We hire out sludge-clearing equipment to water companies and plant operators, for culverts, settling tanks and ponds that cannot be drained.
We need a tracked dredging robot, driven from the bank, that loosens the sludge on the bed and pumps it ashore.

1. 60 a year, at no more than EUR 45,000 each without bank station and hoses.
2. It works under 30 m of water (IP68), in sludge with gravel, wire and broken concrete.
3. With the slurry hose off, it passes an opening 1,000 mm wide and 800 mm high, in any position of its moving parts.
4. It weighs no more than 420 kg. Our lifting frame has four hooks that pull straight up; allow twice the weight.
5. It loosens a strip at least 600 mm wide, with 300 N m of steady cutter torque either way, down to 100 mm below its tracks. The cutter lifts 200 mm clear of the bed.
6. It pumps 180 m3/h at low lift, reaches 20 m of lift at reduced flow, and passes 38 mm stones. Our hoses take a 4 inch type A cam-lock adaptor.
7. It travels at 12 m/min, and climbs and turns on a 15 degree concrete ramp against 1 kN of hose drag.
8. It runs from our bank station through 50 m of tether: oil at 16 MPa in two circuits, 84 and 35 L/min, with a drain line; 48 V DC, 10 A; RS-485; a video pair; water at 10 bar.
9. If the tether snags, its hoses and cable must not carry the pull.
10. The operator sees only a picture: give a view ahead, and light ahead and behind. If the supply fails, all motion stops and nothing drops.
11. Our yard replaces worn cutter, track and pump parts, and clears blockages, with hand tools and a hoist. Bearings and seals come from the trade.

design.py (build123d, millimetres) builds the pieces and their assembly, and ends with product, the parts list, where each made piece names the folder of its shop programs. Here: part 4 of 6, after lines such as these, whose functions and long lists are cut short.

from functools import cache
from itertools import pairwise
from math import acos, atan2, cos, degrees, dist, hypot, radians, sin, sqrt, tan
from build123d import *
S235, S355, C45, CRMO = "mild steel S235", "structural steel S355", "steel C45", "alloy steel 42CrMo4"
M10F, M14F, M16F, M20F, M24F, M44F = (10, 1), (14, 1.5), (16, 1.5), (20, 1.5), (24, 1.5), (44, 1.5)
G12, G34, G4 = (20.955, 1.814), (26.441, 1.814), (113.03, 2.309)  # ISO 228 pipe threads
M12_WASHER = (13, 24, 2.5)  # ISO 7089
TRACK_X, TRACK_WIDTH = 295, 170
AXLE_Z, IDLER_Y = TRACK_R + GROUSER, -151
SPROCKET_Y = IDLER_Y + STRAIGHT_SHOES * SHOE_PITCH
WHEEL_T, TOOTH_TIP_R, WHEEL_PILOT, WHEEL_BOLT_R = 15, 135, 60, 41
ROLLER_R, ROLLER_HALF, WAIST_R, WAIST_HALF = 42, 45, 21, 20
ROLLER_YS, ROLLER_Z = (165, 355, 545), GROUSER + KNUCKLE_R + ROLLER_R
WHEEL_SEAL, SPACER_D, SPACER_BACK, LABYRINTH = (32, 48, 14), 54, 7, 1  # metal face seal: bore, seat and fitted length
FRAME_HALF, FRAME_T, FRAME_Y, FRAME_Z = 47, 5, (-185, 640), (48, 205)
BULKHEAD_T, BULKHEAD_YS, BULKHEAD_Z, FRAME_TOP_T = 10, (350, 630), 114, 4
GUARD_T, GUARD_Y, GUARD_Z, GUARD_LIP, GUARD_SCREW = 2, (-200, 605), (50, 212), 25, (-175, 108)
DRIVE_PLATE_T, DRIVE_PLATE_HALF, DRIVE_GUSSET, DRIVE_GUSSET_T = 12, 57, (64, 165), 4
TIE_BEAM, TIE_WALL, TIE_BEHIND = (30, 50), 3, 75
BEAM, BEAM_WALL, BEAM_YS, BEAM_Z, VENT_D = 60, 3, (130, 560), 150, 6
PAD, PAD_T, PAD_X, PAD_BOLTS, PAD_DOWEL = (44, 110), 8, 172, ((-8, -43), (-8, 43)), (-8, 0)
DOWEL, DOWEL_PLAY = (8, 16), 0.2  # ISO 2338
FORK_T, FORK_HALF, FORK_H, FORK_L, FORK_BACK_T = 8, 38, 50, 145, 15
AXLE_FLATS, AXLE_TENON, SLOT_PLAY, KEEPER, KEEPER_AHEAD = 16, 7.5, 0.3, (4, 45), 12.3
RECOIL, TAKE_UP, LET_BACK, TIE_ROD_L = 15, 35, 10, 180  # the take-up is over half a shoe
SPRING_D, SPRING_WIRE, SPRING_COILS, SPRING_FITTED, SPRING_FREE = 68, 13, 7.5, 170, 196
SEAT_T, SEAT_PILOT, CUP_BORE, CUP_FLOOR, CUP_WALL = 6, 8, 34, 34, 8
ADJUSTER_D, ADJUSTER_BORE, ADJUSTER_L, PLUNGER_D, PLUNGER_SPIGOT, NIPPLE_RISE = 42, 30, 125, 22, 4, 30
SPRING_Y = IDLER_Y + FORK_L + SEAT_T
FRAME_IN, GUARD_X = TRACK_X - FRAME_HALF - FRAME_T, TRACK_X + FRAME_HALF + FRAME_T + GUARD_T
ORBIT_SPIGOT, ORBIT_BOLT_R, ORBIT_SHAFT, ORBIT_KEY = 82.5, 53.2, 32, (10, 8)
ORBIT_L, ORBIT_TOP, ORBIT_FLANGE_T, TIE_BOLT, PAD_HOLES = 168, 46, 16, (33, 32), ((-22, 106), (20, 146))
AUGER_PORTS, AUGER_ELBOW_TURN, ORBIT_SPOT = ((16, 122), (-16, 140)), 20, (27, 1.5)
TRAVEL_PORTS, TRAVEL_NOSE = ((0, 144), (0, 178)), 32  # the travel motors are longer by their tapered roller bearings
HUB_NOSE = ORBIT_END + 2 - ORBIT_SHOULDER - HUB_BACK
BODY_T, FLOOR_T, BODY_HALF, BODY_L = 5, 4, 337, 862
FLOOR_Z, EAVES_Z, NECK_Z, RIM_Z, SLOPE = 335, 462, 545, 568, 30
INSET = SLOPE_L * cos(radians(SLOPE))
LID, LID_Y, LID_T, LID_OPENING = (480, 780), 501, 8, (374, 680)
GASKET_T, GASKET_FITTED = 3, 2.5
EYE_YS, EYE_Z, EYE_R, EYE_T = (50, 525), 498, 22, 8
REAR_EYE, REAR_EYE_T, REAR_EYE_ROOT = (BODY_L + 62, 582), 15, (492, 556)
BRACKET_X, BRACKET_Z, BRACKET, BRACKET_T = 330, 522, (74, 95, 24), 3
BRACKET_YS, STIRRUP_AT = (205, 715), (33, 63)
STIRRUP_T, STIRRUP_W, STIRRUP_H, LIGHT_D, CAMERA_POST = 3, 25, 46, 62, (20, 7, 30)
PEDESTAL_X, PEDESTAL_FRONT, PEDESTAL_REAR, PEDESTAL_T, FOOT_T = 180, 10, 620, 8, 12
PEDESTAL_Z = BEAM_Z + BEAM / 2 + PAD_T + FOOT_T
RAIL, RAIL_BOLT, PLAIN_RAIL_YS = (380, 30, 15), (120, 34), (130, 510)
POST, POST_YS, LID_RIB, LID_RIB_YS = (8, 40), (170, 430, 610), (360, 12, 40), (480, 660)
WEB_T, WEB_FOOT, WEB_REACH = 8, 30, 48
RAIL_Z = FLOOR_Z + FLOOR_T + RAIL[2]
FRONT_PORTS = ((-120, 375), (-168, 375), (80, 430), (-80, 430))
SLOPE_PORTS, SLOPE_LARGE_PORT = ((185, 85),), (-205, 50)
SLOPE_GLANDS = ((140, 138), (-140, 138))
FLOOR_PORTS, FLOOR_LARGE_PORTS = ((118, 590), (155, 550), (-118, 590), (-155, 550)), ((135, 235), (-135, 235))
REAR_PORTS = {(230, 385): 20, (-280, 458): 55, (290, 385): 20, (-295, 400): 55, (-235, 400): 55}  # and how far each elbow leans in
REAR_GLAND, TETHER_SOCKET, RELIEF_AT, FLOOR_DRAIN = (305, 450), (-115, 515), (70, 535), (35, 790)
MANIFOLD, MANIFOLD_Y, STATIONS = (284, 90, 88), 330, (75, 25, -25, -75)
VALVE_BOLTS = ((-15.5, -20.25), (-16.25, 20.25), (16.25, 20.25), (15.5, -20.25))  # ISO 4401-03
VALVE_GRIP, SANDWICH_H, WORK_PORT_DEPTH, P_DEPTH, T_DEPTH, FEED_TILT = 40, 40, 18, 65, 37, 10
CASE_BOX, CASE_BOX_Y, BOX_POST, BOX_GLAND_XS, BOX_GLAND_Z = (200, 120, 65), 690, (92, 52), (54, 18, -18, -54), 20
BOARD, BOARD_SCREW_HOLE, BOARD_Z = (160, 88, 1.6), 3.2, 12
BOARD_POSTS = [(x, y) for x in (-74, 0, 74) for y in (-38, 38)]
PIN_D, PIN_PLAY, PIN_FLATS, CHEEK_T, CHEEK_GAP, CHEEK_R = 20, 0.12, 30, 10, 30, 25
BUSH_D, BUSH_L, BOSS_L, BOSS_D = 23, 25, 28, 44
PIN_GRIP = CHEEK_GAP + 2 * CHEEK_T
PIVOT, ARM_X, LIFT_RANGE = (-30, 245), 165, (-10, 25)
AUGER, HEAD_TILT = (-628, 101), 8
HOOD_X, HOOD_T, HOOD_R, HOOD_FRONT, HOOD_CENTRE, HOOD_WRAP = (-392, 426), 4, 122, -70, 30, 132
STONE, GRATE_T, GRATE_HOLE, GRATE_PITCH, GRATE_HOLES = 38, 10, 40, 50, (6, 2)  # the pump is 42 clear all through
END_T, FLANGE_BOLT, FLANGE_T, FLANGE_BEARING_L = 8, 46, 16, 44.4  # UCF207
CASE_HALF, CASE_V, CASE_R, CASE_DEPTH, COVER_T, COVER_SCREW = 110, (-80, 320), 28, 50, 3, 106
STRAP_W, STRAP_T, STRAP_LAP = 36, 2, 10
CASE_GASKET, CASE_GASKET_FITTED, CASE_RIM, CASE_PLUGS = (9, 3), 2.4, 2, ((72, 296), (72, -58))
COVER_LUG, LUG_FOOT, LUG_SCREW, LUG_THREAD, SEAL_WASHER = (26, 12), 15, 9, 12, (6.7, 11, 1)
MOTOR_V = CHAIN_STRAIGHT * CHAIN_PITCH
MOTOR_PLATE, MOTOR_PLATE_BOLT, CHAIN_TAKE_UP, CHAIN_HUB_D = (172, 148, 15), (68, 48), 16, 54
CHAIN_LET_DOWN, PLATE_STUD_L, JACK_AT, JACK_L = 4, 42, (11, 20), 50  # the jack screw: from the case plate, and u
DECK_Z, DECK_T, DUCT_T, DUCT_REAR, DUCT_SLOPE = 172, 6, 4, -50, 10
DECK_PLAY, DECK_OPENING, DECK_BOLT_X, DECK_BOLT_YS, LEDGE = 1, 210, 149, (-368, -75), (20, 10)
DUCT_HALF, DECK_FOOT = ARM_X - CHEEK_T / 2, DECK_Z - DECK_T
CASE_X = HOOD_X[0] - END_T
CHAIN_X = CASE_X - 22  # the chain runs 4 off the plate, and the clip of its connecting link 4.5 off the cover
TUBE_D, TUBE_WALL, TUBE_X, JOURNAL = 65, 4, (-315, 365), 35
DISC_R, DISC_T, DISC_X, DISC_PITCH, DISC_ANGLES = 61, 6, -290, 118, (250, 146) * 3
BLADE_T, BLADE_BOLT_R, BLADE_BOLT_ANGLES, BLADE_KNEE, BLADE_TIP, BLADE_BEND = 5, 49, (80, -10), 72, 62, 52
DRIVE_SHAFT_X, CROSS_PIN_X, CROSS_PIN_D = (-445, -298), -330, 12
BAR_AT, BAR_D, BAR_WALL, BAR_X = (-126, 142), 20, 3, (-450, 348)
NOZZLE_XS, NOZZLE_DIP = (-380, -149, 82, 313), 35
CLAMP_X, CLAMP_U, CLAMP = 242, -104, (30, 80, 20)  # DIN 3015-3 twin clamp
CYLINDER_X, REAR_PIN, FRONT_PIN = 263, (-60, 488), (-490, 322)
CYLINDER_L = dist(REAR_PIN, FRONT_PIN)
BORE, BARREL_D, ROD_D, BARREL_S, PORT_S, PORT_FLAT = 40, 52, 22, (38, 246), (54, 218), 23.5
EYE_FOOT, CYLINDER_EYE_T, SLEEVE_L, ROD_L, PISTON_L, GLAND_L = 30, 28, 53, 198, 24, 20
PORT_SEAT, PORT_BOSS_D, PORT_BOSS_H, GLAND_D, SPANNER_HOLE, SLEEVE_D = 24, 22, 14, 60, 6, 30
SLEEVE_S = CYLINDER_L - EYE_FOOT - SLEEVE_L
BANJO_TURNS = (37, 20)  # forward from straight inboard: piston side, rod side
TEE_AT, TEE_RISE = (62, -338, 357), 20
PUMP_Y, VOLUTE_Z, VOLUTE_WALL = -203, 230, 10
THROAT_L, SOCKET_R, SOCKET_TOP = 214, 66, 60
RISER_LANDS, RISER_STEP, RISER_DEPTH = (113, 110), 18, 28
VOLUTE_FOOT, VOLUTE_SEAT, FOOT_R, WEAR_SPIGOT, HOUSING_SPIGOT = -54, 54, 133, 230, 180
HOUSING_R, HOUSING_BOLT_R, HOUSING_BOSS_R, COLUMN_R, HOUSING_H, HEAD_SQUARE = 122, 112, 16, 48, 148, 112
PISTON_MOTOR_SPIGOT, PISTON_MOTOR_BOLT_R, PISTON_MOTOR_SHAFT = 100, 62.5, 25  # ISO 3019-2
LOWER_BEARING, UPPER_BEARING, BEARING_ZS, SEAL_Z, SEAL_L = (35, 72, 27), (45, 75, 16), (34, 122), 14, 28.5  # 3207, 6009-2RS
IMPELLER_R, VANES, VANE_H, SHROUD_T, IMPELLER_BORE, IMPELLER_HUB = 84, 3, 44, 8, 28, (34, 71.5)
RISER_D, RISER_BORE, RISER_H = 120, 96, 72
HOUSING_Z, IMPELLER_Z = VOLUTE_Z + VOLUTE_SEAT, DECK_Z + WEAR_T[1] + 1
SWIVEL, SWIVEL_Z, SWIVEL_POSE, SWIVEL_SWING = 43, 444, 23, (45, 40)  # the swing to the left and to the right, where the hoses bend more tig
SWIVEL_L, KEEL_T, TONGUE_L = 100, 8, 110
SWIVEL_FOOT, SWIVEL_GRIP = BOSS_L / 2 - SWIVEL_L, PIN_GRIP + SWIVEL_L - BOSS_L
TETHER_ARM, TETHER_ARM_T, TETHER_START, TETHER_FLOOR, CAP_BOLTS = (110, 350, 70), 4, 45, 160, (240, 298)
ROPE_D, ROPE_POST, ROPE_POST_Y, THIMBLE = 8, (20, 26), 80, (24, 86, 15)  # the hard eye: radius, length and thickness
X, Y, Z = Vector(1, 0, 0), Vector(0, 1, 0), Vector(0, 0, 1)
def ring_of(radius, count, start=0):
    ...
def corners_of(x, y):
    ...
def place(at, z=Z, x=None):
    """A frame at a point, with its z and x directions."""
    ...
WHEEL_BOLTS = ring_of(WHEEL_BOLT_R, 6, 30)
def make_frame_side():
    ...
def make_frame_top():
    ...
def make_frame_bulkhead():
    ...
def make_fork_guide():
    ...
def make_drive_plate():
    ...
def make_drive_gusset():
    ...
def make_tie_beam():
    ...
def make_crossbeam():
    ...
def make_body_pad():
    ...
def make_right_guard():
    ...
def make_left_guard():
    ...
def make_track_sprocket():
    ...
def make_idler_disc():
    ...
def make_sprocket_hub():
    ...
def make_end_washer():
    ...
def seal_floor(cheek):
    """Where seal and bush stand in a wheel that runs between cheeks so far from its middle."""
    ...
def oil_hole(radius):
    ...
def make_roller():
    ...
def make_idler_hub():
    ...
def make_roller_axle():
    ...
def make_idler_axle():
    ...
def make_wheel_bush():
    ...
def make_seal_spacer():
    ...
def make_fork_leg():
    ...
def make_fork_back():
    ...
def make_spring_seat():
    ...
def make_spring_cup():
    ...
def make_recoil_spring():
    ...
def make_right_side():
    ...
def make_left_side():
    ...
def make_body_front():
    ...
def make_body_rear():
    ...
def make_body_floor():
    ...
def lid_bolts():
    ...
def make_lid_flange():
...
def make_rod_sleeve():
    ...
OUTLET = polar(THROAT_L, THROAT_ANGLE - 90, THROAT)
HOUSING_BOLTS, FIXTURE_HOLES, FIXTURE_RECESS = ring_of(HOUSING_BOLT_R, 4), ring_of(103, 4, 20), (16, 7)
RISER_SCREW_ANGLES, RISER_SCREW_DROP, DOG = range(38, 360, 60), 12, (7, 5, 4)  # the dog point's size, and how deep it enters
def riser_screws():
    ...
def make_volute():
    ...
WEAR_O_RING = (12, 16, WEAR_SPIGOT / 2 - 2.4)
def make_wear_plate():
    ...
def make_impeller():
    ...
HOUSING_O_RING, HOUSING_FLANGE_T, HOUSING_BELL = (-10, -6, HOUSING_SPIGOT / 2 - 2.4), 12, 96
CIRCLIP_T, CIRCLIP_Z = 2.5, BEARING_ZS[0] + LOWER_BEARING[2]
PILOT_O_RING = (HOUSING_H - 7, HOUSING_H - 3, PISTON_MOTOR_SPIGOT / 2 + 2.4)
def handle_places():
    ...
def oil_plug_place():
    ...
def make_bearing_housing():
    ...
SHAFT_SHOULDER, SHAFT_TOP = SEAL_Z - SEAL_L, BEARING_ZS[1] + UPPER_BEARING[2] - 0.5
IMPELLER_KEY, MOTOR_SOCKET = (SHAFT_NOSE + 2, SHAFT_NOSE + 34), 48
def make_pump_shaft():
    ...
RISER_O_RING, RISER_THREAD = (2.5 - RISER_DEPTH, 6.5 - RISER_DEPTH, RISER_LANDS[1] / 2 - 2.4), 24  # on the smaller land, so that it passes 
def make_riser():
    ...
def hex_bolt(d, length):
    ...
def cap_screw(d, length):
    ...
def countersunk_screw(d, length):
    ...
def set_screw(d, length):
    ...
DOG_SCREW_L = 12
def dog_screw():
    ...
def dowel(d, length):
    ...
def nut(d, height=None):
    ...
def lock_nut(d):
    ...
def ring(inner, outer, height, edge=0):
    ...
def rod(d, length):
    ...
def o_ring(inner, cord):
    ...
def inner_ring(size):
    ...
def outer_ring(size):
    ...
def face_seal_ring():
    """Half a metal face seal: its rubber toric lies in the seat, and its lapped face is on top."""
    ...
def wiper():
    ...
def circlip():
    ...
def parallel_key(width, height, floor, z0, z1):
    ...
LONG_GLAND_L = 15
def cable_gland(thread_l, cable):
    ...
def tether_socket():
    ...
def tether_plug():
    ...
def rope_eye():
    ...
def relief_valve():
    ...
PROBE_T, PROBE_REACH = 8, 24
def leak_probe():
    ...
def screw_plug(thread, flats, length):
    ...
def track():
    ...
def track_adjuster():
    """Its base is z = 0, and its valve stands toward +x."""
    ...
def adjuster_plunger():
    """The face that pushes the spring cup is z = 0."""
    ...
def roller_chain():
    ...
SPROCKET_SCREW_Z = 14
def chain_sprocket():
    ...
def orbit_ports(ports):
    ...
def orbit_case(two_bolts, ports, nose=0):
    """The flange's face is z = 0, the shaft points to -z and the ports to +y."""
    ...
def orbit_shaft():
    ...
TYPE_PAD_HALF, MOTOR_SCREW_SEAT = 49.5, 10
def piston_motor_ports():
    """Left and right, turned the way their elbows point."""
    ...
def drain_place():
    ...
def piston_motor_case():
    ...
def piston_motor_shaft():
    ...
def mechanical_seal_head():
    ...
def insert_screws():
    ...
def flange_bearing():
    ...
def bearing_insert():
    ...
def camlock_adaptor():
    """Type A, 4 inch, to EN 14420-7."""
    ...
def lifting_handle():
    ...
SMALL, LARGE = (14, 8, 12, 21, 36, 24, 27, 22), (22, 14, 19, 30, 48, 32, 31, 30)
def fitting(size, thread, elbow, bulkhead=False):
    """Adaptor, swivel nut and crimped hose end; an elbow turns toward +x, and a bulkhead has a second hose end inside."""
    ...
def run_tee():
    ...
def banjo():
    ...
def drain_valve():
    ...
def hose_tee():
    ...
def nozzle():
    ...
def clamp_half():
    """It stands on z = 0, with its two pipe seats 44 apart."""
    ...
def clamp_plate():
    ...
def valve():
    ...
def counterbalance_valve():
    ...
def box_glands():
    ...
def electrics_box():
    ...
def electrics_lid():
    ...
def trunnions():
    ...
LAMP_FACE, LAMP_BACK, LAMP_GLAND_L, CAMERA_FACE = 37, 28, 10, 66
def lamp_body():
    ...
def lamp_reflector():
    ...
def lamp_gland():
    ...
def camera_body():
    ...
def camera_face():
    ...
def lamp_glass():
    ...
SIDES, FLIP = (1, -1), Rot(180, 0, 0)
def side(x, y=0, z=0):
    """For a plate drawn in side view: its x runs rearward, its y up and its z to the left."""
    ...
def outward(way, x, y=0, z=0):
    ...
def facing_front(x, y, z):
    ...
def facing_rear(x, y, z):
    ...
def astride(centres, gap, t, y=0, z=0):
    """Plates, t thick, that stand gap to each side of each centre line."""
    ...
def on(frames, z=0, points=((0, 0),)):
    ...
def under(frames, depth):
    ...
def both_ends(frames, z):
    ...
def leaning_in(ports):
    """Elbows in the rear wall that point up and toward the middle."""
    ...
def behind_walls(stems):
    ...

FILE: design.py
def layout():
    at = {}

    # Undercarriage
    tracks = [way * TRACK_X for way in SIDES]
    at["Crossbeam"] = [side(0, y, BEAM_Z) for y in BEAM_YS]
    at["Body pad"] = [Pos(way * PAD_X, y, BEAM_Z + BEAM / 2) * Rot(0, 0, 90 - 90 * way) for way in SIDES for y in BEAM_YS]
    at["Frame side"] = astride(tracks, FRAME_HALF, FRAME_T)
    at["Frame top"] = [Pos(x, FRAME_Y[1], FRAME_Z[1] - FRAME_TOP_T) for x in tracks]
    at["Frame bulkhead"] = [facing_front(x, y + BULKHEAD_T, AXLE_Z) for x in tracks for y in BULKHEAD_YS]
    at["Fork guide"] = astride(tracks, FRAME_HALF - FORK_T, FORK_T, IDLER_Y, AXLE_Z)
    at["Drive plate"] = astride([0], FRAME_IN, DRIVE_PLATE_T, SPROCKET_Y, AXLE_Z)
    gussets = corners_of(FRAME_IN, BEAM / 2 - 2 * BEAM_WALL - DRIVE_GUSSET_T / 2)
    at["Drive gusset"] = [Pos(x, BEAM_YS[1] + BEAM / 2, BEAM_Z + z) * Rot(0, 180 * (x > 0), 0) for x, z in gussets]
    at["Tie beam"] = [side(0, SPROCKET_Y + TIE_BEHIND, AXLE_Z)]
    at["Left guard"], at["Right guard"] = ([outward(-way, -GUARD_X, 0, GUARD_Z[0])] for way in SIDES)
    at["Track"] = [side(x, IDLER_Y, AXLE_Z) for x in tracks]

    at["Travel motor"] = at["Travel motor shaft"] = [outward(-way, -FRAME_IN, SPROCKET_Y, AXLE_Z) for way in SIDES]
    at["Travel motor screw"] = under(on(at["Travel motor"], 0, ring_of(ORBIT_BOLT_R, 4, 45)), DRIVE_PLATE_T)
    at["Travel motor nut"] = on(at["Travel motor"], ORBIT_FLANGE_T, ring_of(ORBIT_BOLT_R, 4, 45))
    at["Sprocket hub"] = at["Track sprocket"] = [outward(way, TRACK_X - WHEEL_T / 2, SPROCKET_Y, AXLE_Z) * Rot(0, 0, 180) for way in SIDES]
    at["Idler hub"] = at["Idler axle"] = [outward(way, TRACK_X, IDLER_Y, AXLE_Z) for way in SIDES]
    at["Idler disc"] = on(at["Idler hub"], -WHEEL_T / 2)
    at["Sprocket bolt"], at["Idler bolt"] = (on(at[wheel], WHEEL_T, WHEEL_BOLTS) for wheel in ("Track sprocket", "Idler disc"))

    at["Roller"] = at["Roller axle"] = [side(x, y, ROLLER_Z) for x in tracks for y in ROLLER_YS]
    at["Wheel bush"] = at["Wheel seal"] = both_ends(at["Roller"], seal_floor(FRAME_HALF)) + both_ends(at["Idler hub"], seal_floor(FORK_HALF))
    at["Seal spacer"] = on(at["Wheel seal"], WHEEL_SEAL[2])
    at["Spacer seal"] = under(at["Seal spacer"], 0)
    at["Wheel plug"] = on([wheel * oil_hole(radius) for piece, radius in (("Roller", WAIST_R), ("Idler hub", WHEEL_PILOT / 2)) for wheel in at[piece]], -1)
    at["Roller bolt"] = [outward(-way, -FRAME_IN, y, ROLLER_Z) for way in SIDES for y in ROLLER_YS]
    at["Guard bolt"] = [outward(way, GUARD_X, y, ROLLER_Z) for way in SIDES for y in ROLLER_YS]
    at["Guard screw"] = [outward(way, GUARD_X, *GUARD_SCREW) for way in SIDES]

    back, abutment, cup = IDLER_Y + FORK_L, BULKHEAD_YS[0], SPRING_Y + SPRING_FITTED
    at["Fork leg"] = both_ends(at["Track"], FORK_HALF)
    at["Keeper pin"] = [Pos((leg * Pos(-KEEPER_AHEAD, 0, FORK_T / 2)).position - Z * KEEPER[1] / 2) for leg in at["Fork leg"]]
    at["Fork back"] = [facing_front(x, back, AXLE_Z) for x in tracks]
    for piece, y in (("Tie rod", back - FORK_BACK_T + TIE_ROD_L), ("Spring seat", SPRING_Y), ("Fork nut", SPRING_Y + SEAT_PILOT), ("Recoil spring", SPRING_Y), ("Spring cup", cup),
                     ("Stop nut", cup - CUP_FLOOR), ("Adjuster plunger", cup + CUP_WALL), ("Adjuster bolt", abutment + BULKHEAD_T)):
        at[piece] = [facing_rear(x, y, AXLE_Z) for x in tracks]
    at["Track adjuster"] = [place((way * TRACK_X, abutment, AXLE_Z), Y, (way * cos(radians(NIPPLE_RISE)), 0, sin(radians(NIPPLE_RISE)))) for way in SIDES]

    # Body
    cylinder_xs = [way * CYLINDER_X for way in SIDES]
    at["Body floor"] = [Pos(0, 0, FLOOR_Z)]
    at["Left side"], at["Right side"] = ([outward(-way, -BODY_HALF, 0, FLOOR_Z)] for way in SIDES)
    at["Body front"], at["Body rear"] = [facing_rear(0, 0, FLOOR_Z)], [facing_front(0, BODY_L, 0)]
    at["Lid flange"] = [Pos(0, LID_Y, RIM_Z)]
    at["Lid gasket"], at["Lid"] = on(at["Lid flange"], LID_T), on(at["Lid flange"], LID_T + GASKET_FITTED)
    at["Lid rib"] = on(at["Lid"], 0, [(0, y - LID_Y) for y in LID_RIB_YS])
    at["Lid bolt"] = on(at["Lid"], LID_T, lid_bolts())
    at["Lid nut"] = under(at["Lid bolt"], 2 * LID_T + GASKET_FITTED)
    at["Lifting eye"] = [frame for y in EYE_YS for frame in astride([0], BODY_HALF, EYE_T, y, EYE_Z)]
    at["Rear eye"], at["Eye pad"] = [side(-REAR_EYE_T / 2, *REAR_EYE)], [facing_rear(0, BODY_L, sum(REAR_EYE_ROOT) / 2)]
    at["Cylinder bracket"] = astride(cylinder_xs, CHEEK_GAP / 2, CHEEK_T, *REAR_PIN)
    at["Bracket web"] = astride(cylinder_xs, (CHEEK_GAP + CHEEK_T - WEB_T) / 2, WEB_T)
    at["Pedestal side"] = astride([0], PEDESTAL_X, CHEEK_T, *PIVOT)
    at["Pedestal front"] = [facing_front(0, PEDESTAL_FRONT + PEDESTAL_T, PEDESTAL_Z)]
    at["Pivot ear"] = astride([0], ARM_X - PIN_GRIP / 2, CHEEK_T, *PIVOT)
    at["Pedestal foot"] = on(at["Body pad"], PAD_T)
    at["Body bolt"] = under(on(at["Body pad"], 0, PAD_BOLTS), 0)
    at["Body dowel"] = on(at["Body pad"][::3], 0, [PAD_DOWEL])
    floor, post_x, rear_post = at["Body floor"], BODY_HALF - INSET - BODY_T - POST[0] / 2, BODY_L - BODY_T - POST[1] / 2
    at["Floor rail"] = on(floor, FLOOR_T, [*[(0, y + way * RAIL_BOLT[1]) for y in (MANIFOLD_Y, CASE_BOX_Y) for way in SIDES], *[(0, y) for y in PLAIN_RAIL_YS]])
    at["Body post"] = on(floor, FLOOR_T, [*[(way * post_x, y) for way in SIDES for y in (*POST_YS, rear_post)], (0, rear_post)])

    # Lamps and camera
    low = BRACKET_Z - BRACKET[2]
    # The last bracket, in front on the left, is the camera's: the raised auger motor would block its view on the right
    at["Lamp bracket"] = [facing_front(-BRACKET_X, BRACKET_YS[0] + BRACKET[1], low), *[facing_rear(BRACKET_X, y, low) for y in reversed(BRACKET_YS)]]
    seats = [(frame * Pos(STIRRUP_AT[0], BRACKET[2], STIRRUP_AT[1])).position for frame in at["Lamp bracket"]]
    feet = [*seats[:2], seats[2] + Z * CAMERA_POST[2]]
    axes, heads = [foot + Z * STIRRUP_H for foot in feet], [Pos(foot + Z * STIRRUP_T) for foot in feet]
    at["Stirrup"] = [place(axis - X * (LIGHT_D / 2 + STIRRUP_T), X, -Y) for axis in axes]
    at["Camera post"], at["Stirrup bolt"], at["Camera bolt"] = [Pos(seats[2])], heads[:2], heads[2:]
    at["Stirrup nut"] = under(map(Pos, seats), BRACKET_T)
    at["Lamp"], at["Camera"] = [facing_front(*axes[0]), facing_rear(*axes[1])], [facing_front(*axes[2])]
    at["Lamp glass"], at["Camera face"] = on(at["Lamp"], LAMP_FACE - 5), on(at["Camera"], CAMERA_FACE - 5)
    at["Lamp reflector"], at["Lamp gland"] = at["Lamp glass"], under(at["Lamp"], LAMP_BACK)
    at["Lamp screw"] = on([light * trunnion for light in at["Lamp"] + at["Camera"] for trunnion in trunnions()], STIRRUP_T)

    # Fittings in the walls
    slope = Pos(0, 0, EAVES_Z) * Rot(SLOPE, 0, 0)
    at["Bulkhead union"] = [facing_front(x, 0, z) for x, z in FRONT_PORTS]
    at["Bulkhead elbow"] = [*[slope * Pos(*p) * Rot(0, 0, -90) for p in SLOPE_PORTS], *[place((x, y, FLOOR_Z), -Z, Y) for x, y in FLOOR_PORTS]]
    at["Large bulkhead union"] = [slope * Pos(*SLOPE_LARGE_PORT)]
    at["Large bulkhead elbow"] = [*leaning_in(REAR_PORTS), *[place((x, y, FLOOR_Z), -Z, -Y) * Rot(0, 0, 15 * way) for (x, y), way in zip(FLOOR_LARGE_PORTS, SIDES)]]
    at["Body gland"] = [*[slope * Pos(*p) for p in SLOPE_GLANDS], facing_rear(REAR_GLAND[0], BODY_L, REAR_GLAND[1])]
    at["Tether socket"] = at["Tether plug"] = [facing_rear(TETHER_SOCKET[0], BODY_L, TETHER_SOCKET[1])]
    at["Relief valve"] = [facing_rear(RELIEF_AT[0], BODY_L, RELIEF_AT[1])]
    at["Bulkhead nut"] = behind_walls(at["Bulkhead union"] + at["Bulkhead elbow"])
    at["Large bulkhead nut"] = behind_walls(at["Large bulkhead union"] + at["Large bulkhead elbow"] + at["Relief valve"])
    at["Gland nut"] = under(at["Body gland"] + at["Tether socket"], BODY_T)

    # Valves, in the order left track, lift, auger, right track; electrics
    length, width, top = MANIFOLD
    at["Manifold"] = [manifold := Pos(0, MANIFOLD_Y, RAIL_Z)]
    at["Manifold screw"] = on(at["Manifold"], top, corners_of(*RAIL_BOLT))
    at["Valve"] = [manifold * Pos(x, 0, top) for x in STATIONS]
    at["Counterbalance valve"], at["Auger valve"] = [at["Valve"].pop(1)], [at["Valve"].pop(1)]
    at["Lift valve"] = on(at["Counterbalance valve"], SANDWICH_H)
    at["Valve screw"], at["Long valve screw"] = (on(valves, VALVE_GRIP, VALVE_BOLTS) for valves in (at["Valve"] + at["Auger valve"], at["Lift valve"]))
    at["Manifold union"] = [manifold * place((x, way * width / 2, top - WORK_PORT_DEPTH), Y * way, Z) for x in STATIONS for way in (-1, 1)]
    at["Manifold tee"] = [at["Manifold union"].pop(2)]
    ends = [manifold * place((way * length / 2, *centre), X * way, Y) for way, centre in ((1, T_GALLERY), (-1, P_GALLERY), (-1, T_GALLERY), (1, P_GALLERY))]
    at["Large manifold elbow"] = ends[:2]  # return and supply
    at["Manifold plug"] = ends[2:]
    at["Electrics box"] = [box := Pos(0, CASE_BOX_Y, RAIL_Z)]
    at["Box screw"] = on([box], 4, corners_of(*RAIL_BOLT))
    at["Valve board"], at["Board screw"] = on([box], BOARD_Z), on([box], BOARD_Z + BOARD[2], BOARD_POSTS)
    at["Electrics lid"], at["Box lid screw"] = on([box], CASE_BOX[2]), on([box], CASE_BOX[2] + 4, corners_of(*BOX_POST))
    at["Box gland"] = [box * gland for gland in box_glands()]
    at["Leak probe"] = [Pos(RAIL_BOLT[0], PLAIN_RAIL_YS[1], RAIL_Z) * Rot(0, 0, 180)]
    at["Probe screw"] = on(at["Leak probe"], PROBE_T)

    # Tether arm
    swivel = Pos(0, BODY_L + SWIVEL, SWIVEL_Z)
    arm, rim = swivel * Rot(0, 0, -SWIVEL_POSE), CHEEK_T / 2 + TETHER_ARM[2]
    at["Swivel ear"] = on([swivel], CHEEK_GAP / 2) + on([swivel], PIN_GRIP / 2 - SWIVEL_GRIP)
    at["Swivel tube"], at["Swivel pin"], at["Tether keel"] = [arm], under(at["Swivel ear"][1:], 0), [arm * side(0)]
    at["Tether tongue"] = on([arm], -CHEEK_T / 2)
    at["Tether arm"] = [arm * place((TETHER_ARM[0] / 2, TETHER_START, rim), -X, Y)]
    at["Tether cap"] = [arm * side(-TETHER_ARM[0] / 2 - CAP_T, TETHER_START, rim - 2 * CAP_BOLT_DROP)]
    at["Cap bolt"] = [arm * outward(way, TETHER_ARM[0] / 2 + CAP_T, TETHER_START + y, rim - CAP_BOLT_DROP) for way in SIDES for y in CAP_BOLTS]
    at["Cap nut"] = under(at["Cap bolt"], CAP_T + TETHER_ARM_T)
    at["Tether apron"] = [arm * place((0, APRON_CENTRE[0], ARM_FLOOR), -Z, -X)]
    at["Rope eye"] = [arm * Pos(0, ROPE_POST_Y, ARM_FLOOR)]
    at["Rope post"] = on(at["Rope eye"], THIMBLE[2] - 0.5 - ROPE_POST[1])

    # Head
    head, band_x = Pos(0, *AUGER) * Rot(HEAD_TILT, 0, 0), CASE_X - CASE_GASKET_FITTED - BAND_W / 2
    at["Hood"] = [head * place((0, HOOD_FRONT, HOOD_R), -Z, -X)]
    at["End plate"], at["Case plate"] = [head * side(HOOD_X[1])], [head * side(CASE_X)]
    at["Hood rib"] = [head * side(way * x - CHEEK_T / 2) for way in SIDES for x in (ARM_X, CYLINDER_X)]
    at["Hood lug"] = astride(cylinder_xs, CHEEK_GAP / 2, CHEEK_T, *FRONT_PIN)
    at["Lift arm"] = astride([0], DUCT_HALF, CHEEK_T, *PIVOT)
    at["Pivot boss"] = [side(way * ARM_X, *PIVOT) for way in SIDES]
    at["Pump deck"], at["Duct floor"] = [Pos(0, PUMP_Y, DECK_Z - DECK_T)], [Pos(0, *DUCT_LIP) * Rot(DUCT_SLOPE, 0, 0)]
    at["Hood gusset"] = on(at["Duct floor"], 0, [(CASE_X, 0)])
    at["Grate"] = [facing_front(0, GRATE_Y + GRATE_T, GRATE_Z)]
    at["Deck ledge"] = [Pos(way * (DUCT_HALF - LEDGE[0] / 2), sum(LEDGE_Y) / 2, DECK_FOOT - LEDGE[1] / 2) * Rot(0, 90 - 90 * way, 0) for way in SIDES]
    at["Deck bolt"] = on(at["Pump deck"], DECK_T, DECK_BOLTS)
    at["Case gasket"] = on(at["Case plate"], -CASE_GASKET[1])
    at["Case cover"] = [head * side(CASE_X - CASE_DEPTH - COVER_T)]
    at["Case band"] = [head * place((band_x, -way * CASE_HALF, CASE_MIDDLE - way * (BAND_LEG - CASE_R)), Y * way, -X) for way in SIDES]
    at["Band strap"] = [seam * Pos(0, STRAP_LAP, -STRAP_T) * Rot(0, 0, 180) for seam in at["Case band"]]
    at["Cover lug"] = [head * place((CASE_X, way * (COVER_T - CASE_HALF), v), Z * way, Y * way) for way, v in LUG_PLACES]
    at["Cover seal"] = on([lug * hole for hole, lugs in zip(lug_holes(), (at["Cover lug"][:4], at["Cover lug"])) for lug in lugs], COVER_T)
    at["Cover screw"] = on(at["Cover seal"], SEAL_WASHER[2])
    at["Plug boss"] = under(on(floor, 0, [FLOOR_DRAIN]), 0) + on(at["Case cover"], COVER_T, CASE_PLUGS)
    at["Drain plug"] = on(at["Plug boss"][:1], PORT_BOSS_H) + under(at["Plug boss"][1:], 0)
    at["Motor plate"] = [head * side(HOOD_X[0], 0, MOTOR_V)]
    plate_bolts = on(at["Motor plate"], 0, corners_of(*MOTOR_PLATE_BOLT))
    at["Motor plate stud"], at["Motor plate washer"], at["Motor plate nut"] = under(plate_bolts, END_T), on(plate_bolts, MOTOR_PLATE[2]), on(plate_bolts, MOTOR_PLATE[2] + 2)
    jack = [head * Pos(HOOD_X[0] + JACK_AT[0], JACK_AT[1], HOOD_R)]  # from under the hood it pushes the motor plate up
    at["Jack screw"], at["Jack nut"] = under(jack, JACK_L + HOOD_R + MOTOR_PLATE[1] / 2 - MOTOR_V), under(jack, HOOD_T) + jack
    at["Auger motor"] = on(at["Motor plate"], MOTOR_PLATE[2])
    at["Auger motor shaft"] = [at["Auger motor"][0] * Rot(0, 0, 180)]
    at["Auger motor washer"] = on(at["Auger motor"], ORBIT_FLANGE_T - ORBIT_SPOT[1], ring_of(ORBIT_BOLT_R, 2))
    at["Auger motor bolt"] = on(at["Auger motor washer"], M12_WASHER[2])
    at["Chain sprocket"] = [head * side(CHAIN_X, 0, MOTOR_V) * Rot(0, 0, 180), head * side(CHAIN_X)]
    at["Sprocket set screw"] = [frame * place((-ORBIT_SHAFT / 2 - 10, 0, SPROCKET_SCREW_Z), -X) for frame in at["Chain sprocket"]]
    at["Chain"] = [head * side(CHAIN_X) * Rot(0, 0, 90)]
    at["Motor elbow"] = [motor * port * Rot(0, 0, turn) for motor, turn in zip(at["Travel motor"], (0, 180)) for port in orbit_ports(TRAVEL_PORTS)]
    at["Motor elbow"] += [at["Auger motor"][0] * port * Rot(0, 0, -AUGER_ELBOW_TURN) for port in orbit_ports(AUGER_PORTS)]

    # Auger
    auger = head * side(0)
    at["Flange bearing"] = at["Bearing insert"] = [head * outward(-1, -HOOD_X[1]), head * side(HOOD_X[0])]
    at["Insert set screw"] = [frame * screw for frame in at["Bearing insert"] for screw in insert_screws()]
    flange_bolts = on(at["Flange bearing"], 0, BEARING_BOLTS)
    at["Bearing washer"], at["Case bolt"], at["Bearing nut"] = under(flange_bolts[:4], END_T), under(flange_bolts[4:], END_T), on(flange_bolts, FLANGE_T)
    at["Bearing bolt"] = on(at["Bearing washer"], M12_WASHER[2])
    at["Auger tube"] = at["Auger socket"] = on([auger], TUBE_X[0])
    at["Auger stub"] = on([auger], TUBE_X[1])
    at["Drive shaft"] = at["Drive key"] = on([auger], DRIVE_SHAFT_X[0])
    at["Cross pin"] = [auger * place((-30, 0, CROSS_PIN_X), X)]
    at["Blade disc"] = [side(DISC_X + k * DISC_PITCH, *AUGER) * Rot(0, 0, angle - 90) for k, angle in enumerate(DISC_ANGLES)]
    at["Left blade"] = on([disc * Rot(0, 0, a) for disc in at["Blade disc"] for a in (0, 180)], DISC_T / 2)
    at["Right blade"] = on([disc * Rot(0, 0, a) * Rot(0, 180, 0) for disc in at["Blade disc"] for a in (90, 270)], DISC_T / 2)
    at["Blade bolt"] = on(at["Blade disc"], DISC_T / 2 + BLADE_T, ring_of(BLADE_BOLT_R, 4, BLADE_BOLT_ANGLES[0]))
    at["Blade nut"] = under(at["Blade bolt"], DISC_T + 2 * BLADE_T)

    # Spray bar
    bar = head * side(0, *BAR_AT) * Rot(0, 0, 180 + NOZZLE_DIP)
    at["Spray pipe"], at["Pipe plug"], at["Inlet socket"] = on([bar], BAR_X[0]), under([bar], -BAR_X[0]), on([bar], BAR_X[1])
    at["Nozzle socket"] = [bar * place((BAR_D / 2, 0, x), X) for x in NOZZLE_XS]
    at["Nozzle"] = on(at["Nozzle socket"], NOZZLE_SOCKET_L)
    at["Spray elbow"] = [head * side(BAR_X[1] + INLET_L, *BAR_AT) * Rot(0, 0, 25)]
    clamps = [head * Pos(way * CLAMP_X, CLAMP_U, HOOD_R) for way in SIDES]
    at["Clamp half"] = clamps + under(clamps, -2 * CLAMP[2])
    at["Clamp plate"], at["Clamp screw"], at["Clamp nut"] = on(clamps, 2 * CLAMP[2]), on(clamps, 2 * CLAMP[2] + 3), under(clamps, HOOD_T)

    # Cylinders and pins
    cylinders = [place((x, *REAR_PIN), Vector(0, *FRONT_PIN) - Vector(0, *REAR_PIN), X) for x in cylinder_xs]
    at["Cylinder base"] = at["Barrel"] = cylinders
    at["Cylinder eye"] = [frame * place((0, 0, s), X, Y * way) for frame in cylinders for s, way in ((0, -1), (CYLINDER_L, 1))]
    at["Port boss"] = [frame * place((0, PORT_FLAT, s), Y, (-way * cos(radians(turn)), 0, sin(radians(turn))))
                       for frame, way in zip(cylinders, SIDES) for s, turn in zip(PORT_S, BANJO_TURNS)]
    at["Banjo"] = on(at["Port boss"], PORT_BOSS_H)
    at["Cylinder gland"] = on(cylinders, BARREL_S[1])
    at["Gland O-ring"], at["Rod seal"], at["Wiper"] = (on(at["Cylinder gland"], z) for z in (sum(GLAND_O_RING[:2]) / 2, ROD_SEAL[0], WIPER[0]))
    at["Piston"] = at["Piston rod"] = on(cylinders, SLEEVE_S - ROD_L)
    at["Piston seal"], at["Rod sleeve"] = on(at["Piston"], PISTON_SEAL[0]), on(cylinders, SLEEVE_S)
    at["Piston O-ring"] = on(at["Piston"], -PISTON_O_RING[0] / 2)
    at["Bush"] = at["Pivot boss"] + at["Cylinder eye"] + [arm, *under([arm], SWIVEL_L - BOSS_L)]
    at["Pin"] = [*[outward(way, ARM_X + PIN_GRIP / 2, *PIVOT) for way in SIDES], *on(at["Cylinder eye"], PIN_GRIP / 2)]
    at["Pin washer"] = under(at["Pin"], PIN_GRIP) + under(at["Swivel pin"], SWIVEL_GRIP)
    at["Pin nut"] = on(at["Pin washer"], 3)

    # Pump
    at["Wear plate"], at["Volute"], at["Impeller"] = ([Pos(0, PUMP_Y, z)] for z in (DECK_Z, VOLUTE_Z, IMPELLER_Z))
    at["Pump screw"] = under(on(at["Pump deck"], 0, FOOT_BOLTS), 0)
    at["Wear plate O-ring"], at["Volute plug"] = on(at["Wear plate"], sum(WEAR_O_RING[:2]) / 2), on(at["Volute"], VOLUTE_SEAT - FIXTURE_RECESS[1] - 2, FIXTURE_HOLES)
    at["Pump shaft"] = at["Impeller key"] = shaft = [Pos(0, PUMP_Y, HOUSING_Z)]
    at["Bearing housing"] = [housing := shaft[0] * Rot(0, 0, 45)]
    at["Housing O-ring"], at["Pilot O-ring"] = (on(shaft, sum(size[:2]) / 2) for size in (HOUSING_O_RING, PILOT_O_RING))
    at["Housing screw"] = on([housing], HOUSING_FLANGE_T, ring_of(HOUSING_BOLT_R, 4, 45))
    at["Lower bearing inner"] = at["Lower bearing outer"] = on(shaft, BEARING_ZS[0])
    at["Upper bearing inner"] = at["Upper bearing outer"] = on(shaft, BEARING_ZS[1])
    at["Bearing circlip"] = on(shaft, CIRCLIP_Z)
    at["Seal seat"], at["Seal head"] = on(shaft, SEAL_Z), on(shaft, SHAFT_SHOULDER)
    at["End washer"] = on(at["Track sprocket"], HUB_NOSE) + under(at["Impeller"], -IMPELLER_HUB[0]) + on(at["Rope eye"], THIMBLE[2])
    at["End bolt"] = on(at["End washer"], 5)
    at["Pump handle"], at["Oil plug"] = [housing * frame for frame in handle_places()], [housing * oil_plug_place()]
    at["Pump motor"] = at["Pump motor shaft"] = on(shaft, HOUSING_H)
    at["Pump motor screw"] = on(at["Pump motor"], MOTOR_SCREW_SEAT, ring_of(PISTON_MOTOR_BOLT_R, 4, 45))
    at["Large elbow"] = [at["Pump motor"][0] * port for port in piston_motor_ports()]
    at["Drain valve"] = [at["Pump motor"][0] * drain_place()]
    at["Riser"] = on(at["Volute"], SOCKET_TOP, [OUTLET])
    at["Riser O-ring"], at["Outlet coupling"] = on(at["Riser"], sum(RISER_O_RING[:2]) / 2), on(at["Riser"], RISER_H)
    at["Riser set screw"] = on([at["Volute"][0] * frame for frame in riser_screws()], RISER_LANDS[0] / 2 - DOG[2] + DOG_SCREW_L - SOCKET_R)
    at["Hose tee"] = [Pos(TEE_AT) * Rot(0, -TEE_RISE, 0)]
    return at


# ---------------------------------------------------------------- the product

GREEN, BLACK, YELLOW, BLUE, ZINC, BRIGHT = "#66a81e paint", "#17181b paint", "#e2bd12 paint", "#2459b0 paint", "zinc steel", "stainless steel"
TRAVEL_MOTOR = "orbital hydraulic motor 250 cm3, OMS frame on tapered rollers for 12 kN across the shaft, 4-bolt flange, 16 MPa, 560 N m"
AUGER_MOTOR = "orbital hydraulic motor 200 cm3, 2-bolt flange, 16 MPa, 450 N m"
PUMP_MOTOR = "bent-axis hydraulic piston motor 32 cm3, ISO 3019-2 flange 100, shaft seal for 0.5 MPa, 16 MPa, 2500 r/min"
FLANGE_UNIT, MECHANICAL_SEAL = "flange bearing unit UCF207 with triple-lip seals", "mechanical seal 35 mm, silicon carbide faces"
LAMP, CAMERA = "underwater LED lamp 24 to 60 V, 10 W, IP68", "underwater camera with LED ring and balanced video output, 24 V 4 W, IP68"
ELECTRICS_BOX = "flanged die-cast enclosure 200 x 120 x 69, IP68"
FACE_SEAL, ADJUSTER = "metal face seal 32x48x14, chilled iron rings on rubber torics, 5 bar", "grease track adjuster, 30 bore, 45 stroke, with fill valve, 40 MPa"
VALVE = "proportional 4/3 valve NG6 with pressure compensator, closed centre, 24 V 1.1 A coils, {} L/min, 31 MPa"


def xyz(vector):
    return [round(v, 4) for v in vector]


def heading(frame, local=Z):
    return (frame * Pos(local)).position - frame.position


def stud(thread, length, top=0):
    return [{"male": True, "d": thread[0], "pitch": thread[1], "from": [0, 0, top], "to": [0, 0, top - length]}]


def sockets(thread, depth, places):
    return [{"male": False, "d": thread[0], "pitch": thread[1], "from": xyz(p.position), "to": xyz(p.position - heading(p) * depth)} for p in places]


def made(folder, material, finish, threads=None):
    return {"folder": folder, "material": material, "finish": finish} | ({"threads": threads} if threads else {})


def bought(name, finish=None, material=None):
    return {"bought": name} | ({"finish": finish} if finish else {}) | ({"material": material} if material else {})


def unit(name, finish, grams, threads=None, material=C45):
    return bought(name, finish, material) | {"grams": grams} | ({"threads": threads} if threads else {})


def seal(name, grams, material="rubber NBR"):
    return unit(name, "black rubber", grams, material=material)


if __name__ == "__main__":
    at = layout()

    def copies(piece, shape):
        return [frame * shape for frame in at[piece]]

    assembly = Compound(children=[
        *copies("Crossbeam", make_crossbeam()),  # Crossbeam
        *copies("Body pad", make_body_pad()),  # Body pad
        *copies("Frame side", make_frame_side()),  # Frame side
        *copies("Frame top", make_frame_top()),  # Frame top
        *copies("Frame bulkhead", make_frame_bulkhead()),  # Frame bulkhead
        *copies("Fork guide", make_fork_guide()),  # Fork guide
        *copies("Drive plate", make_drive_plate()),  # Drive plate
        *copies("Drive gusset", make_drive_gusset()),  # Drive gusset
        *copies("Tie beam", make_tie_beam()),  # Tie beam
        *copies("Left guard", make_left_guard()),  # Left guard
        *copies("Right guard", make_right_guard()),  # Right guard
        *copies("Sprocket hub", make_sprocket_hub()),  # Sprocket hub
        *copies("Track sprocket", make_track_sprocket()),  # Track sprocket
        *copies("Idler hub", make_idler_hub()),  # Idler hub
        *copies("Idler axle", make_idler_axle()),  # Idler axle
        *copies("Idler disc", make_idler_disc()),  # Idler disc
        *copies("Roller", make_roller()),  # Roller
        *copies("Roller axle", make_roller_axle()),  # Roller axle

        *copies("Seal spacer", make_seal_spacer()),  # Seal spacer
        *copies("Wheel bush", make_wheel_bush()),  # Wheel bush
        *copies("End washer", make_end_washer()),  # End washer
        *copies("Fork leg", make_fork_leg()),  # Fork leg
        *copies("Fork back", make_fork_back()),  # Fork back
        *copies("Spring seat", make_spring_seat()),  # Spring seat
        *copies("Spring cup", make_spring_cup()),  # Spring cup
        *copies("Recoil spring", make_recoil_spring()),  # Recoil spring
        *copies("Body floor", make_body_floor()),  # Body floor
        *copies("Left side", make_left_side()),  # Left side
        *copies("Right side", make_right_side()),  # Right side
        *copies("Body front", make_body_front()),  # Body front
        *copies("Body rear", make_body_rear()),  # Body rear
        *copies("Lid flange", make_lid_flange()),  # Lid flange
        *copies("Lid gasket", make_lid_gasket()),  # Lid gasket
        *copies("Lid", make_lid()),  # Lid
        *copies("Lifting eye", make_lifting_eye()),  # Lifting eye
        *copies("Rear eye", make_rear_eye()),  # Rear eye
        *copies("Eye pad", make_eye_pad()),  # Eye pad
        *copies("Cylinder bracket", make_cylinder_bracket()),  # Cylinder bracket
        *copies("Bracket web", make_bracket_web()),  # Bracket web
        *copies("Pedestal side", make_pedestal_side()),  # Pedestal side
        *copies("Pedestal front", make_pedestal_front()),  # Pedestal front
        *copies("Pivot ear", make_pivot_ear()),  # Pivot ear
        *copies("Pedestal foot", make_pedestal_foot()),  # Pedestal foot
        *copies("Floor rail", make_floor_rail()),  # Floor rail
        *copies("Lamp bracket", make_lamp_bracket()),  # Lamp bracket
        *copies("Stirrup", make_stirrup()),  # Stirrup
        *copies("Camera post", make_camera_post()),  # Camera post
        *copies("Manifold", make_manifold()),  # Manifold
        *copies("Valve board", make_valve_board()),  # Valve board
        *copies("Swivel ear", make_swivel_ear()),  # Swivel ear
        *copies("Tether tongue", make_tether_tongue()),  # Tether tongue
        *copies("Tether arm", make_tether_arm()),  # Tether arm
        *copies("Tether cap", make_tether_cap()),  # Tether cap
        *copies("Tether keel", make_tether_keel()),  # Tether keel
        *copies("Tether apron", make_tether_apron()),  # Tether apron
        *copies("Rope post", make_rope_post()),  # Rope post
        *copies("Swivel tube", make_swivel_tube()),  # Swivel tube
        *copies("Swivel pin", make_swivel_pin()),  # Swivel pin
        *copies("Pivot boss", make_pivot_boss()),  # Pivot boss
        *copies("Bush", pin_bush()),  # Bush
        *copies("Pin", make_pin()),  # Pin
        *copies("Hood", make_hood()),  # Hood
        *copies("End plate", make_end_plate()),  # End plate
        *copies("Case plate", make_case_plate()),  # Case plate
        *copies("Hood lug", make_hood_lug()),  # Hood lug
        *copies("Lift arm", make_lift_arm()),  # Lift arm
        *copies("Pump deck", make_pump_deck()),  # Pump deck
        *copies("Duct floor", make_duct_floor()),  # Duct floor
        *copies("Grate", make_grate()),  # Grate
        *copies("Deck ledge", make_deck_ledge()),  # Deck ledge
        *copies("Case gasket", make_case_gasket()),  # Case gasket
        *copies("Case cover", make_case_cover()),  # Case cover
        *copies("Case band", make_case_band()),  # Case band
        *copies("Band strap", make_band_strap()),  # Band strap
        *copies("Cover lug", make_cover_lug()),  # Cover lug
        *copies("Motor plate", make_motor_plate()),  # Motor plate
        *copies("Auger tube", make_auger_tube()),  # Auger tube
        *copies("Auger socket", make_auger_socket()),  # Auger socket
        *copies("Auger stub", make_auger_stub()),  # Auger stub
        *copies("Drive shaft", make_drive_shaft()),  # Drive shaft
        *copies("Blade disc", make_blade_disc()),  # Blade disc
        *copies("Left blade", make_left_blade()),  # Left blade
        *copies("Right blade", make_right_blade()),  # Right blade
        *copies("Spray pipe", make_spray_pipe()),  # Spray pipe
        *copies("Pipe plug", make_pipe_plug()),  # Pipe plug
        *copies("Inlet socket", make_inlet_socket()),  # Inlet socket
        *copies("Nozzle socket", make_nozzle_socket()),  # Nozzle socket
        *copies("Cylinder eye", make_cylinder_eye()),  # Cylinder eye
        *copies("Cylinder base", make_cylinder_base()),  # Cylinder base
        *copies("Barrel", make_barrel()),  # Barrel
        *copies("Port boss", make_port_boss()),  # Port boss
        *copies("Plug boss", make_port_boss()),  # Plug boss
        *copies("Cylinder gland", make_cylinder_gland()),  # Cylinder gland
        *copies("Piston", make_piston()),  # Piston
        *copies("Piston rod", make_piston_rod()),  # Piston rod
        *copies("Rod sleeve", make_rod_sleeve()),  # Rod sleeve
        *copies("Wear plate", make_wear_plate()),  # Wear plate
        *copies("Volute", make_volute()),  # Volute
        *copies("Impeller", make_impeller()),  # Impeller
        *copies("Pump shaft", make_pump_shaft()),  # Pump shaft
        *copies("Bearing housing", make_bearing_housing()),  # Bearing housing
        *copies("Riser", make_riser()),  # Riser
        *copies("Body post", make_body_post()),  # Body post
        *copies("Lid rib", make_lid_rib()),  # Lid rib
        *copies("Hood rib", make_hood_rib()),  # Hood rib
        *copies("Hood gusset", make_hood_gusset()),  # Hood gusset
        *copies("Track", track()),  # Track
        *copies("Travel motor", orbit_case(False, TRAVEL_PORTS, TRAVEL_NOSE)),  # Travel motor
        *copies("Travel motor shaft", orbit_shaft()),  # Travel motor shaft
        *copies("Travel motor screw", cap_screw(12, 45)),  # Travel motor screw
        *copies("Travel motor nut", lock_nut(12)),  # Travel motor nut
        *copies("Sprocket bolt", hex_bolt(10, 25)),  # Sprocket bolt
        *copies("Idler bolt", hex_bolt(10, 25)),  # Idler bolt
        *copies("End bolt", hex_bolt(8, 25)),  # End bolt
        *copies("Wheel seal", face_seal_ring()),  # Wheel seal
        *copies("Spacer seal", face_seal_ring()),  # Spacer seal
        *copies("Wheel plug", screw_plug(M10F, 5, 8)),  # Wheel plug
        *copies("Roller bolt", hex_bolt(10, 25)),  # Roller bolt
        *copies("Guard bolt", hex_bolt(10, 25)),  # Guard bolt
        *copies("Guard screw", cap_screw(6, 8)),  # Guard screw
        *copies("Keeper pin", ring(2.4, KEEPER[0] + 0.04, KEEPER[1], 0.5)),  # Keeper pin
        *copies("Tie rod", rod(16, TIE_ROD_L)),  # Tie rod
        *copies("Fork nut", nut(16)),  # Fork nut
        *copies("Stop nut", lock_nut(16)),  # Stop nut
        *copies("Track adjuster", track_adjuster()),  # Track adjuster
        *copies("Adjuster plunger", adjuster_plunger()),  # Adjuster plunger
        *copies("Adjuster bolt", hex_bolt(16, 30)),  # Adjuster bolt
        *copies("Lid bolt", hex_bolt(6, 25)),  # Lid bolt
        *copies("Lid nut", nut(6)),  # Lid nut
        *copies("Body bolt", hex_bolt(10, 20)),  # Body bolt
        *copies("Body dowel", dowel(*DOWEL)),  # Body dowel
        *copies("Relief valve", relief_valve()),  # Relief valve
        *copies("Drain plug", screw_plug(M14F, 7, 10)),  # Drain plug
        *copies("Leak probe", leak_probe()),  # Leak probe
        *copies("Probe screw", cap_screw(8, 20)),  # Probe screw
        *copies("Stirrup bolt", hex_bolt(6, 16)),  # Stirrup bolt
        *copies("Camera bolt", hex_bolt(6, 45)),  # Camera bolt
        *copies("Stirrup nut", lock_nut(6)),  # Stirrup nut
        *copies("Lamp", lamp_body()),  # Lamp
        *copies("Lamp glass", lamp_glass()),  # Lamp glass
        *copies("Lamp reflector", lamp_reflector()),  # Lamp reflector
        *copies("Lamp gland", lamp_gland()),  # Lamp gland
        *copies("Camera", camera_body()),  # Camera
        *copies("Camera face", camera_face()),  # Camera face
        *copies("Lamp screw", cap_screw(5, 10)),  # Lamp screw
        *copies("Bulkhead union", fitting(SMALL, M20F, False, True)),  # Bulkhead union
        *copies("Bulkhead elbow", fitting(SMALL, M20F, True, True)),  # Bulkhead elbow
        *copies("Large bulkhead union", fitting(LARGE, M24F, False, True)),  # Large bulkhead union
        *copies("Large bulkhead elbow", fitting(LARGE, M24F, True, True)),  # Large bulkhead elbow
        *copies("Body gland", cable_gland(LONG_GLAND_L, 6)),  # Body gland
        *copies("Bulkhead nut", nut(20, 10)),  # Bulkhead nut
        *copies("Large bulkhead nut", nut(24, 12)),  # Large bulkhead nut
        *copies("Gland nut", nut(16, 8)),  # Gland nut
        *copies("Manifold screw", cap_screw(8, 100)),  # Manifold screw
        *copies("Valve", valve()),  # Valve
        *copies("Auger valve", valve()),  # Auger valve
        *copies("Lift valve", valve()),  # Lift valve
        *copies("Counterbalance valve", counterbalance_valve()),  # Counterbalance valve
        *copies("Valve screw", cap_screw(5, 50)),  # Valve screw
        *copies("Long valve screw", cap_screw(5, 90)),  # Long valve screw
        *copies("Manifold union", fitting(SMALL, G12, False)),  # Manifold union
        *copies("Large manifold elbow", fitting(LARGE, G12, True)),  # Large manifold elbow
        *copies("Manifold tee", run_tee()),  # Manifold tee
        *copies("Tether socket", tether_socket()),  # Tether socket
        *copies("Tether plug", tether_plug()),  # Tether plug
        *copies("Manifold plug", screw_plug(G12, 10, 10)),  # Manifold plug
        *copies("Electrics box", electrics_box()),  # Electrics box
        *copies("Electrics lid", electrics_lid()),  # Electrics lid
        *copies("Box screw", cap_screw(8, 16)),  # Box screw
        *copies("Board screw", cap_screw(3, 8)),  # Board screw
        *copies("Box lid screw", cap_screw(4, 12)),  # Box lid screw
        *copies("Box gland", cable_gland(8, 8)),  # Box gland
        *copies("Cap bolt", hex_bolt(8, 16)),  # Cap bolt
        *copies("Cap nut", nut(8)),  # Cap nut
        *copies("Rope eye", rope_eye()),  # Rope eye
        *copies("Cover screw", cap_screw(6, 12)),  # Cover screw
        *copies("Cover seal", ring(*SEAL_WASHER)),  # Cover seal
        *copies("Jack screw", hex_bolt(8, JACK_L)),  # Jack screw
        *copies("Jack nut", nut(8)),  # Jack nut
        *copies("Motor plate stud", rod(10, PLATE_STUD_L)),  # Motor plate stud
        *copies("Motor plate washer", ring(10.5, 20, 2)),  # Motor plate washer
        *copies("Motor plate nut", lock_nut(10)),  # Motor plate nut
        *copies("Auger motor", orbit_case(True, AUGER_PORTS)),  # Auger motor
        *copies("Auger motor shaft", orbit_shaft()),  # Auger motor shaft
        *copies("Auger motor bolt", hex_bolt(12, 30)),  # Auger motor bolt
        *copies("Auger motor washer", ring(*M12_WASHER)),  # Auger motor washer
        *copies("Chain sprocket", chain_sprocket()),  # Chain sprocket
        *copies("Sprocket set screw", set_screw(6, 10)),  # Sprocket set screw
        *copies("Chain", roller_chain()),  # Chain
        *copies("Motor elbow", fitting(SMALL, G12, True)),  # Motor elbow
        *copies("Flange bearing", flange_bearing()),  # Flange bearing
        *copies("Bearing insert", bearing_insert()),  # Bearing insert
        *copies("Insert set screw", set_screw(8, 8)),  # Insert set screw
        *copies("Bearing bolt", hex_bolt(12, 45)),  # Bearing bolt
        *copies("Bearing washer", ring(*M12_WASHER)),  # Bearing washer
        *copies("Case bolt", countersunk_screw(12, 40)),  # Case bolt
        *copies("Bearing nut", lock_nut(12)),  # Bearing nut
        *copies("Drive key", parallel_key(*ORBIT_KEY, ORBIT_SHAFT / 2 - 5, *[x - DRIVE_SHAFT_X[0] for x in SHAFT_KEY_X])),  # Drive key
        *copies("Cross pin", ring(7, CROSS_PIN_D + 0.04, 60, 1)),  # Cross pin
        *copies("Blade bolt", hex_bolt(8, 30)),  # Blade bolt
        *copies("Blade nut", lock_nut(8)),  # Blade nut
        *copies("Nozzle", nozzle()),  # Nozzle
        *copies("Spray elbow", fitting(SMALL, G12, True)),  # Spray elbow
        *copies("Clamp half", clamp_half()),  # Clamp half
        *copies("Clamp plate", clamp_plate()),  # Clamp plate
        *copies("Clamp screw", cap_screw(8, 55)),  # Clamp screw
        *copies("Clamp nut", nut(8)),  # Clamp nut
        *copies("Banjo", banjo()),  # Banjo
        *copies("Gland O-ring", o_ring(35, 3)),  # Gland O-ring
        *copies("Rod seal", ring(ROD_D - 1, 2 * ROD_SEAL[2], ROD_SEAL[1] - ROD_SEAL[0])),  # Rod seal
        *copies("Wiper", wiper()),  # Wiper
        *copies("Piston seal", ring(2 * PISTON_SEAL[2], BORE + 1, PISTON_SEAL[1] - PISTON_SEAL[0])),  # Piston seal
        *copies("Pin washer", ring(17, 30, 3)),  # Pin washer
        *copies("Pin nut", nut(16)),  # Pin nut
        *copies("Pump screw", countersunk_screw(8, 20)),  # Pump screw
        *copies("Deck bolt", hex_bolt(10, 16)),  # Deck bolt
        *copies("Impeller key", parallel_key(8, 7, IMPELLER_BORE / 2 - 4, *IMPELLER_KEY)),  # Impeller key
        *copies("Housing O-ring", o_ring(175, 3)),  # Housing O-ring
        *copies("Housing screw", cap_screw(10, 25)),  # Housing screw
        *copies("Wear plate O-ring", o_ring(225, 3)),  # Wear plate O-ring
        *copies("Pilot O-ring", o_ring(99, 3)),  # Pilot O-ring
        *copies("Piston O-ring", o_ring(13, 2)),  # Piston O-ring
        *copies("Volute plug", screw_plug(M10F, 5, 8)),  # Volute plug
        *copies("Lower bearing inner", inner_ring(LOWER_BEARING)),  # Lower bearing inner
        *copies("Lower bearing outer", outer_ring(LOWER_BEARING)),  # Lower bearing outer
        *copies("Bearing circlip", circlip()),  # Bearing circlip
        *copies("Upper bearing inner", inner_ring(UPPER_BEARING)),  # Upper bearing inner
        *copies("Upper bearing outer", outer_ring(UPPER_BEARING)),  # Upper bearing outer
        *copies("Seal seat", ring(37, 50.08, 10, 0.5)),  # Seal seat
        *copies("Seal head", mechanical_seal_head()),  # Seal head
        *copies("Pump handle", lifting_handle()),  # Pump handle
        *copies("Oil plug", screw_plug(M14F, 7, 10)),  # Oil plug
        *copies("Pump motor", piston_motor_case()),  # Pump motor
        *copies("Pump motor shaft", piston_motor_shaft()),  # Pump motor shaft
        *copies("Pump motor screw", cap_screw(10, 25)),  # Pump motor screw
        *copies("Large elbow", fitting(LARGE, G34, True)),  # Large elbow
        *copies("Drain valve", drain_valve()),  # Drain valve
        *copies("Riser O-ring", o_ring(105, 3)),  # Riser O-ring
        *copies("Outlet coupling", camlock_adaptor()),  # Outlet coupling
        *copies("Riser set screw", dog_screw()),  # Riser set screw
        *copies("Hose tee", hose_tee()),  # Hose tee
    ])

    def n(piece, *numbers):
        """The names of those copies of a piece, or of all."""
        return [f"{piece}-{k}" for k in numbers or range(1, len(at[piece]) + 1)]

    def every(*pieces):
        return [name for piece in pieces for name in n(piece)]

    def share(k, of, *pieces):
        """The k-th of so many equal shares of the copies of each piece."""
        return [name for piece in pieces for name in n(piece)[(k - 1) * len(at[piece]) // of : k * len(at[piece]) // of]]

    def frame_of(name):
        piece, _, k = name.rpartition("-")
        return at[piece][int(k) - 1]

    def spot(name, local=(0, 0, 0)):
        return xyz((frame_of(name) * Pos(local)).position)

    # ---- what moves, and how
    HANDS = {1: "left", 2: "right"}
    ROLLERS = range(1, len(at["Roller"]) + 1)
    bodies, joints = {"chassis": []}, []

    def hinge(name, parent, members, point, axis=X, **more):
        bodies[name] = members
        joints.append({"name": name, "type": "hinge", "on": parent, "moves": name, "at": list(point), "axis": xyz(axis), **more})

    def in_wheel(w, *pieces):
        return [name for piece in pieces for name in n(piece, 2 * w - 1, 2 * w)]

    for k, hand in HANDS.items():
        w = len(ROLLERS) + k
        hinge(f"{hand} sprocket", "chassis", share(k, 2, "Travel motor shaft", "Sprocket hub", "Track sprocket", "Sprocket bolt") + n("End washer", k) + n("End bolt", k), spot(f"Track sprocket-{k}"))
        bodies[f"{hand} plunger"] = share(k, 2, "Adjuster plunger", "Spring cup")
        bodies[f"{hand} fork"] = share(k, 2, "Fork leg", "Fork back", "Keeper pin", "Idler axle", "Tie rod", "Fork nut", "Spring seat", "Stop nut") + in_wheel(w, "Seal spacer", "Spacer seal")
        # A grease gun, through the guard's window, pushes spring and idler forward together; the adjuster's valve lets them back
        joints.append({"name": f"{hand} tension", "type": "slide", "on": "chassis", "moves": f"{hand} plunger", "at": spot(f"Adjuster plunger-{k}"), "axis": xyz(Y), "range": [-TAKE_UP, LET_BACK],
                       "holds_by": share(k, 2, "Track adjuster", "Adjuster plunger")})
        joints.append({"name": f"{hand} recoil", "type": "slide", "on": f"{hand} plunger", "moves": f"{hand} fork", "at": spot(f"Idler hub-{k}"), "axis": xyz(Y), "range": [0, RECOIL]})
        hinge(f"{hand} idler", f"{hand} fork", share(k, 2, "Idler hub", "Idler disc", "Idler bolt") + in_wheel(w, "Wheel bush", "Wheel seal") + n("Wheel plug", w), spot(f"Idler hub-{k}"))
    for w in ROLLERS:
        hinge(f"roller {w}", "chassis", n("Roller", w) + in_wheel(w, "Wheel bush", "Wheel seal") + n("Wheel plug", w), spot(f"Roller-{w}"))

    head_frame = every("Hood", "Hood rib", "Hood gusset", "End plate", "Case plate", "Hood lug", "Lift arm", "Grate", "Deck ledge", "Duct floor", "Cover lug") + n("Pivot boss", 1, 2)
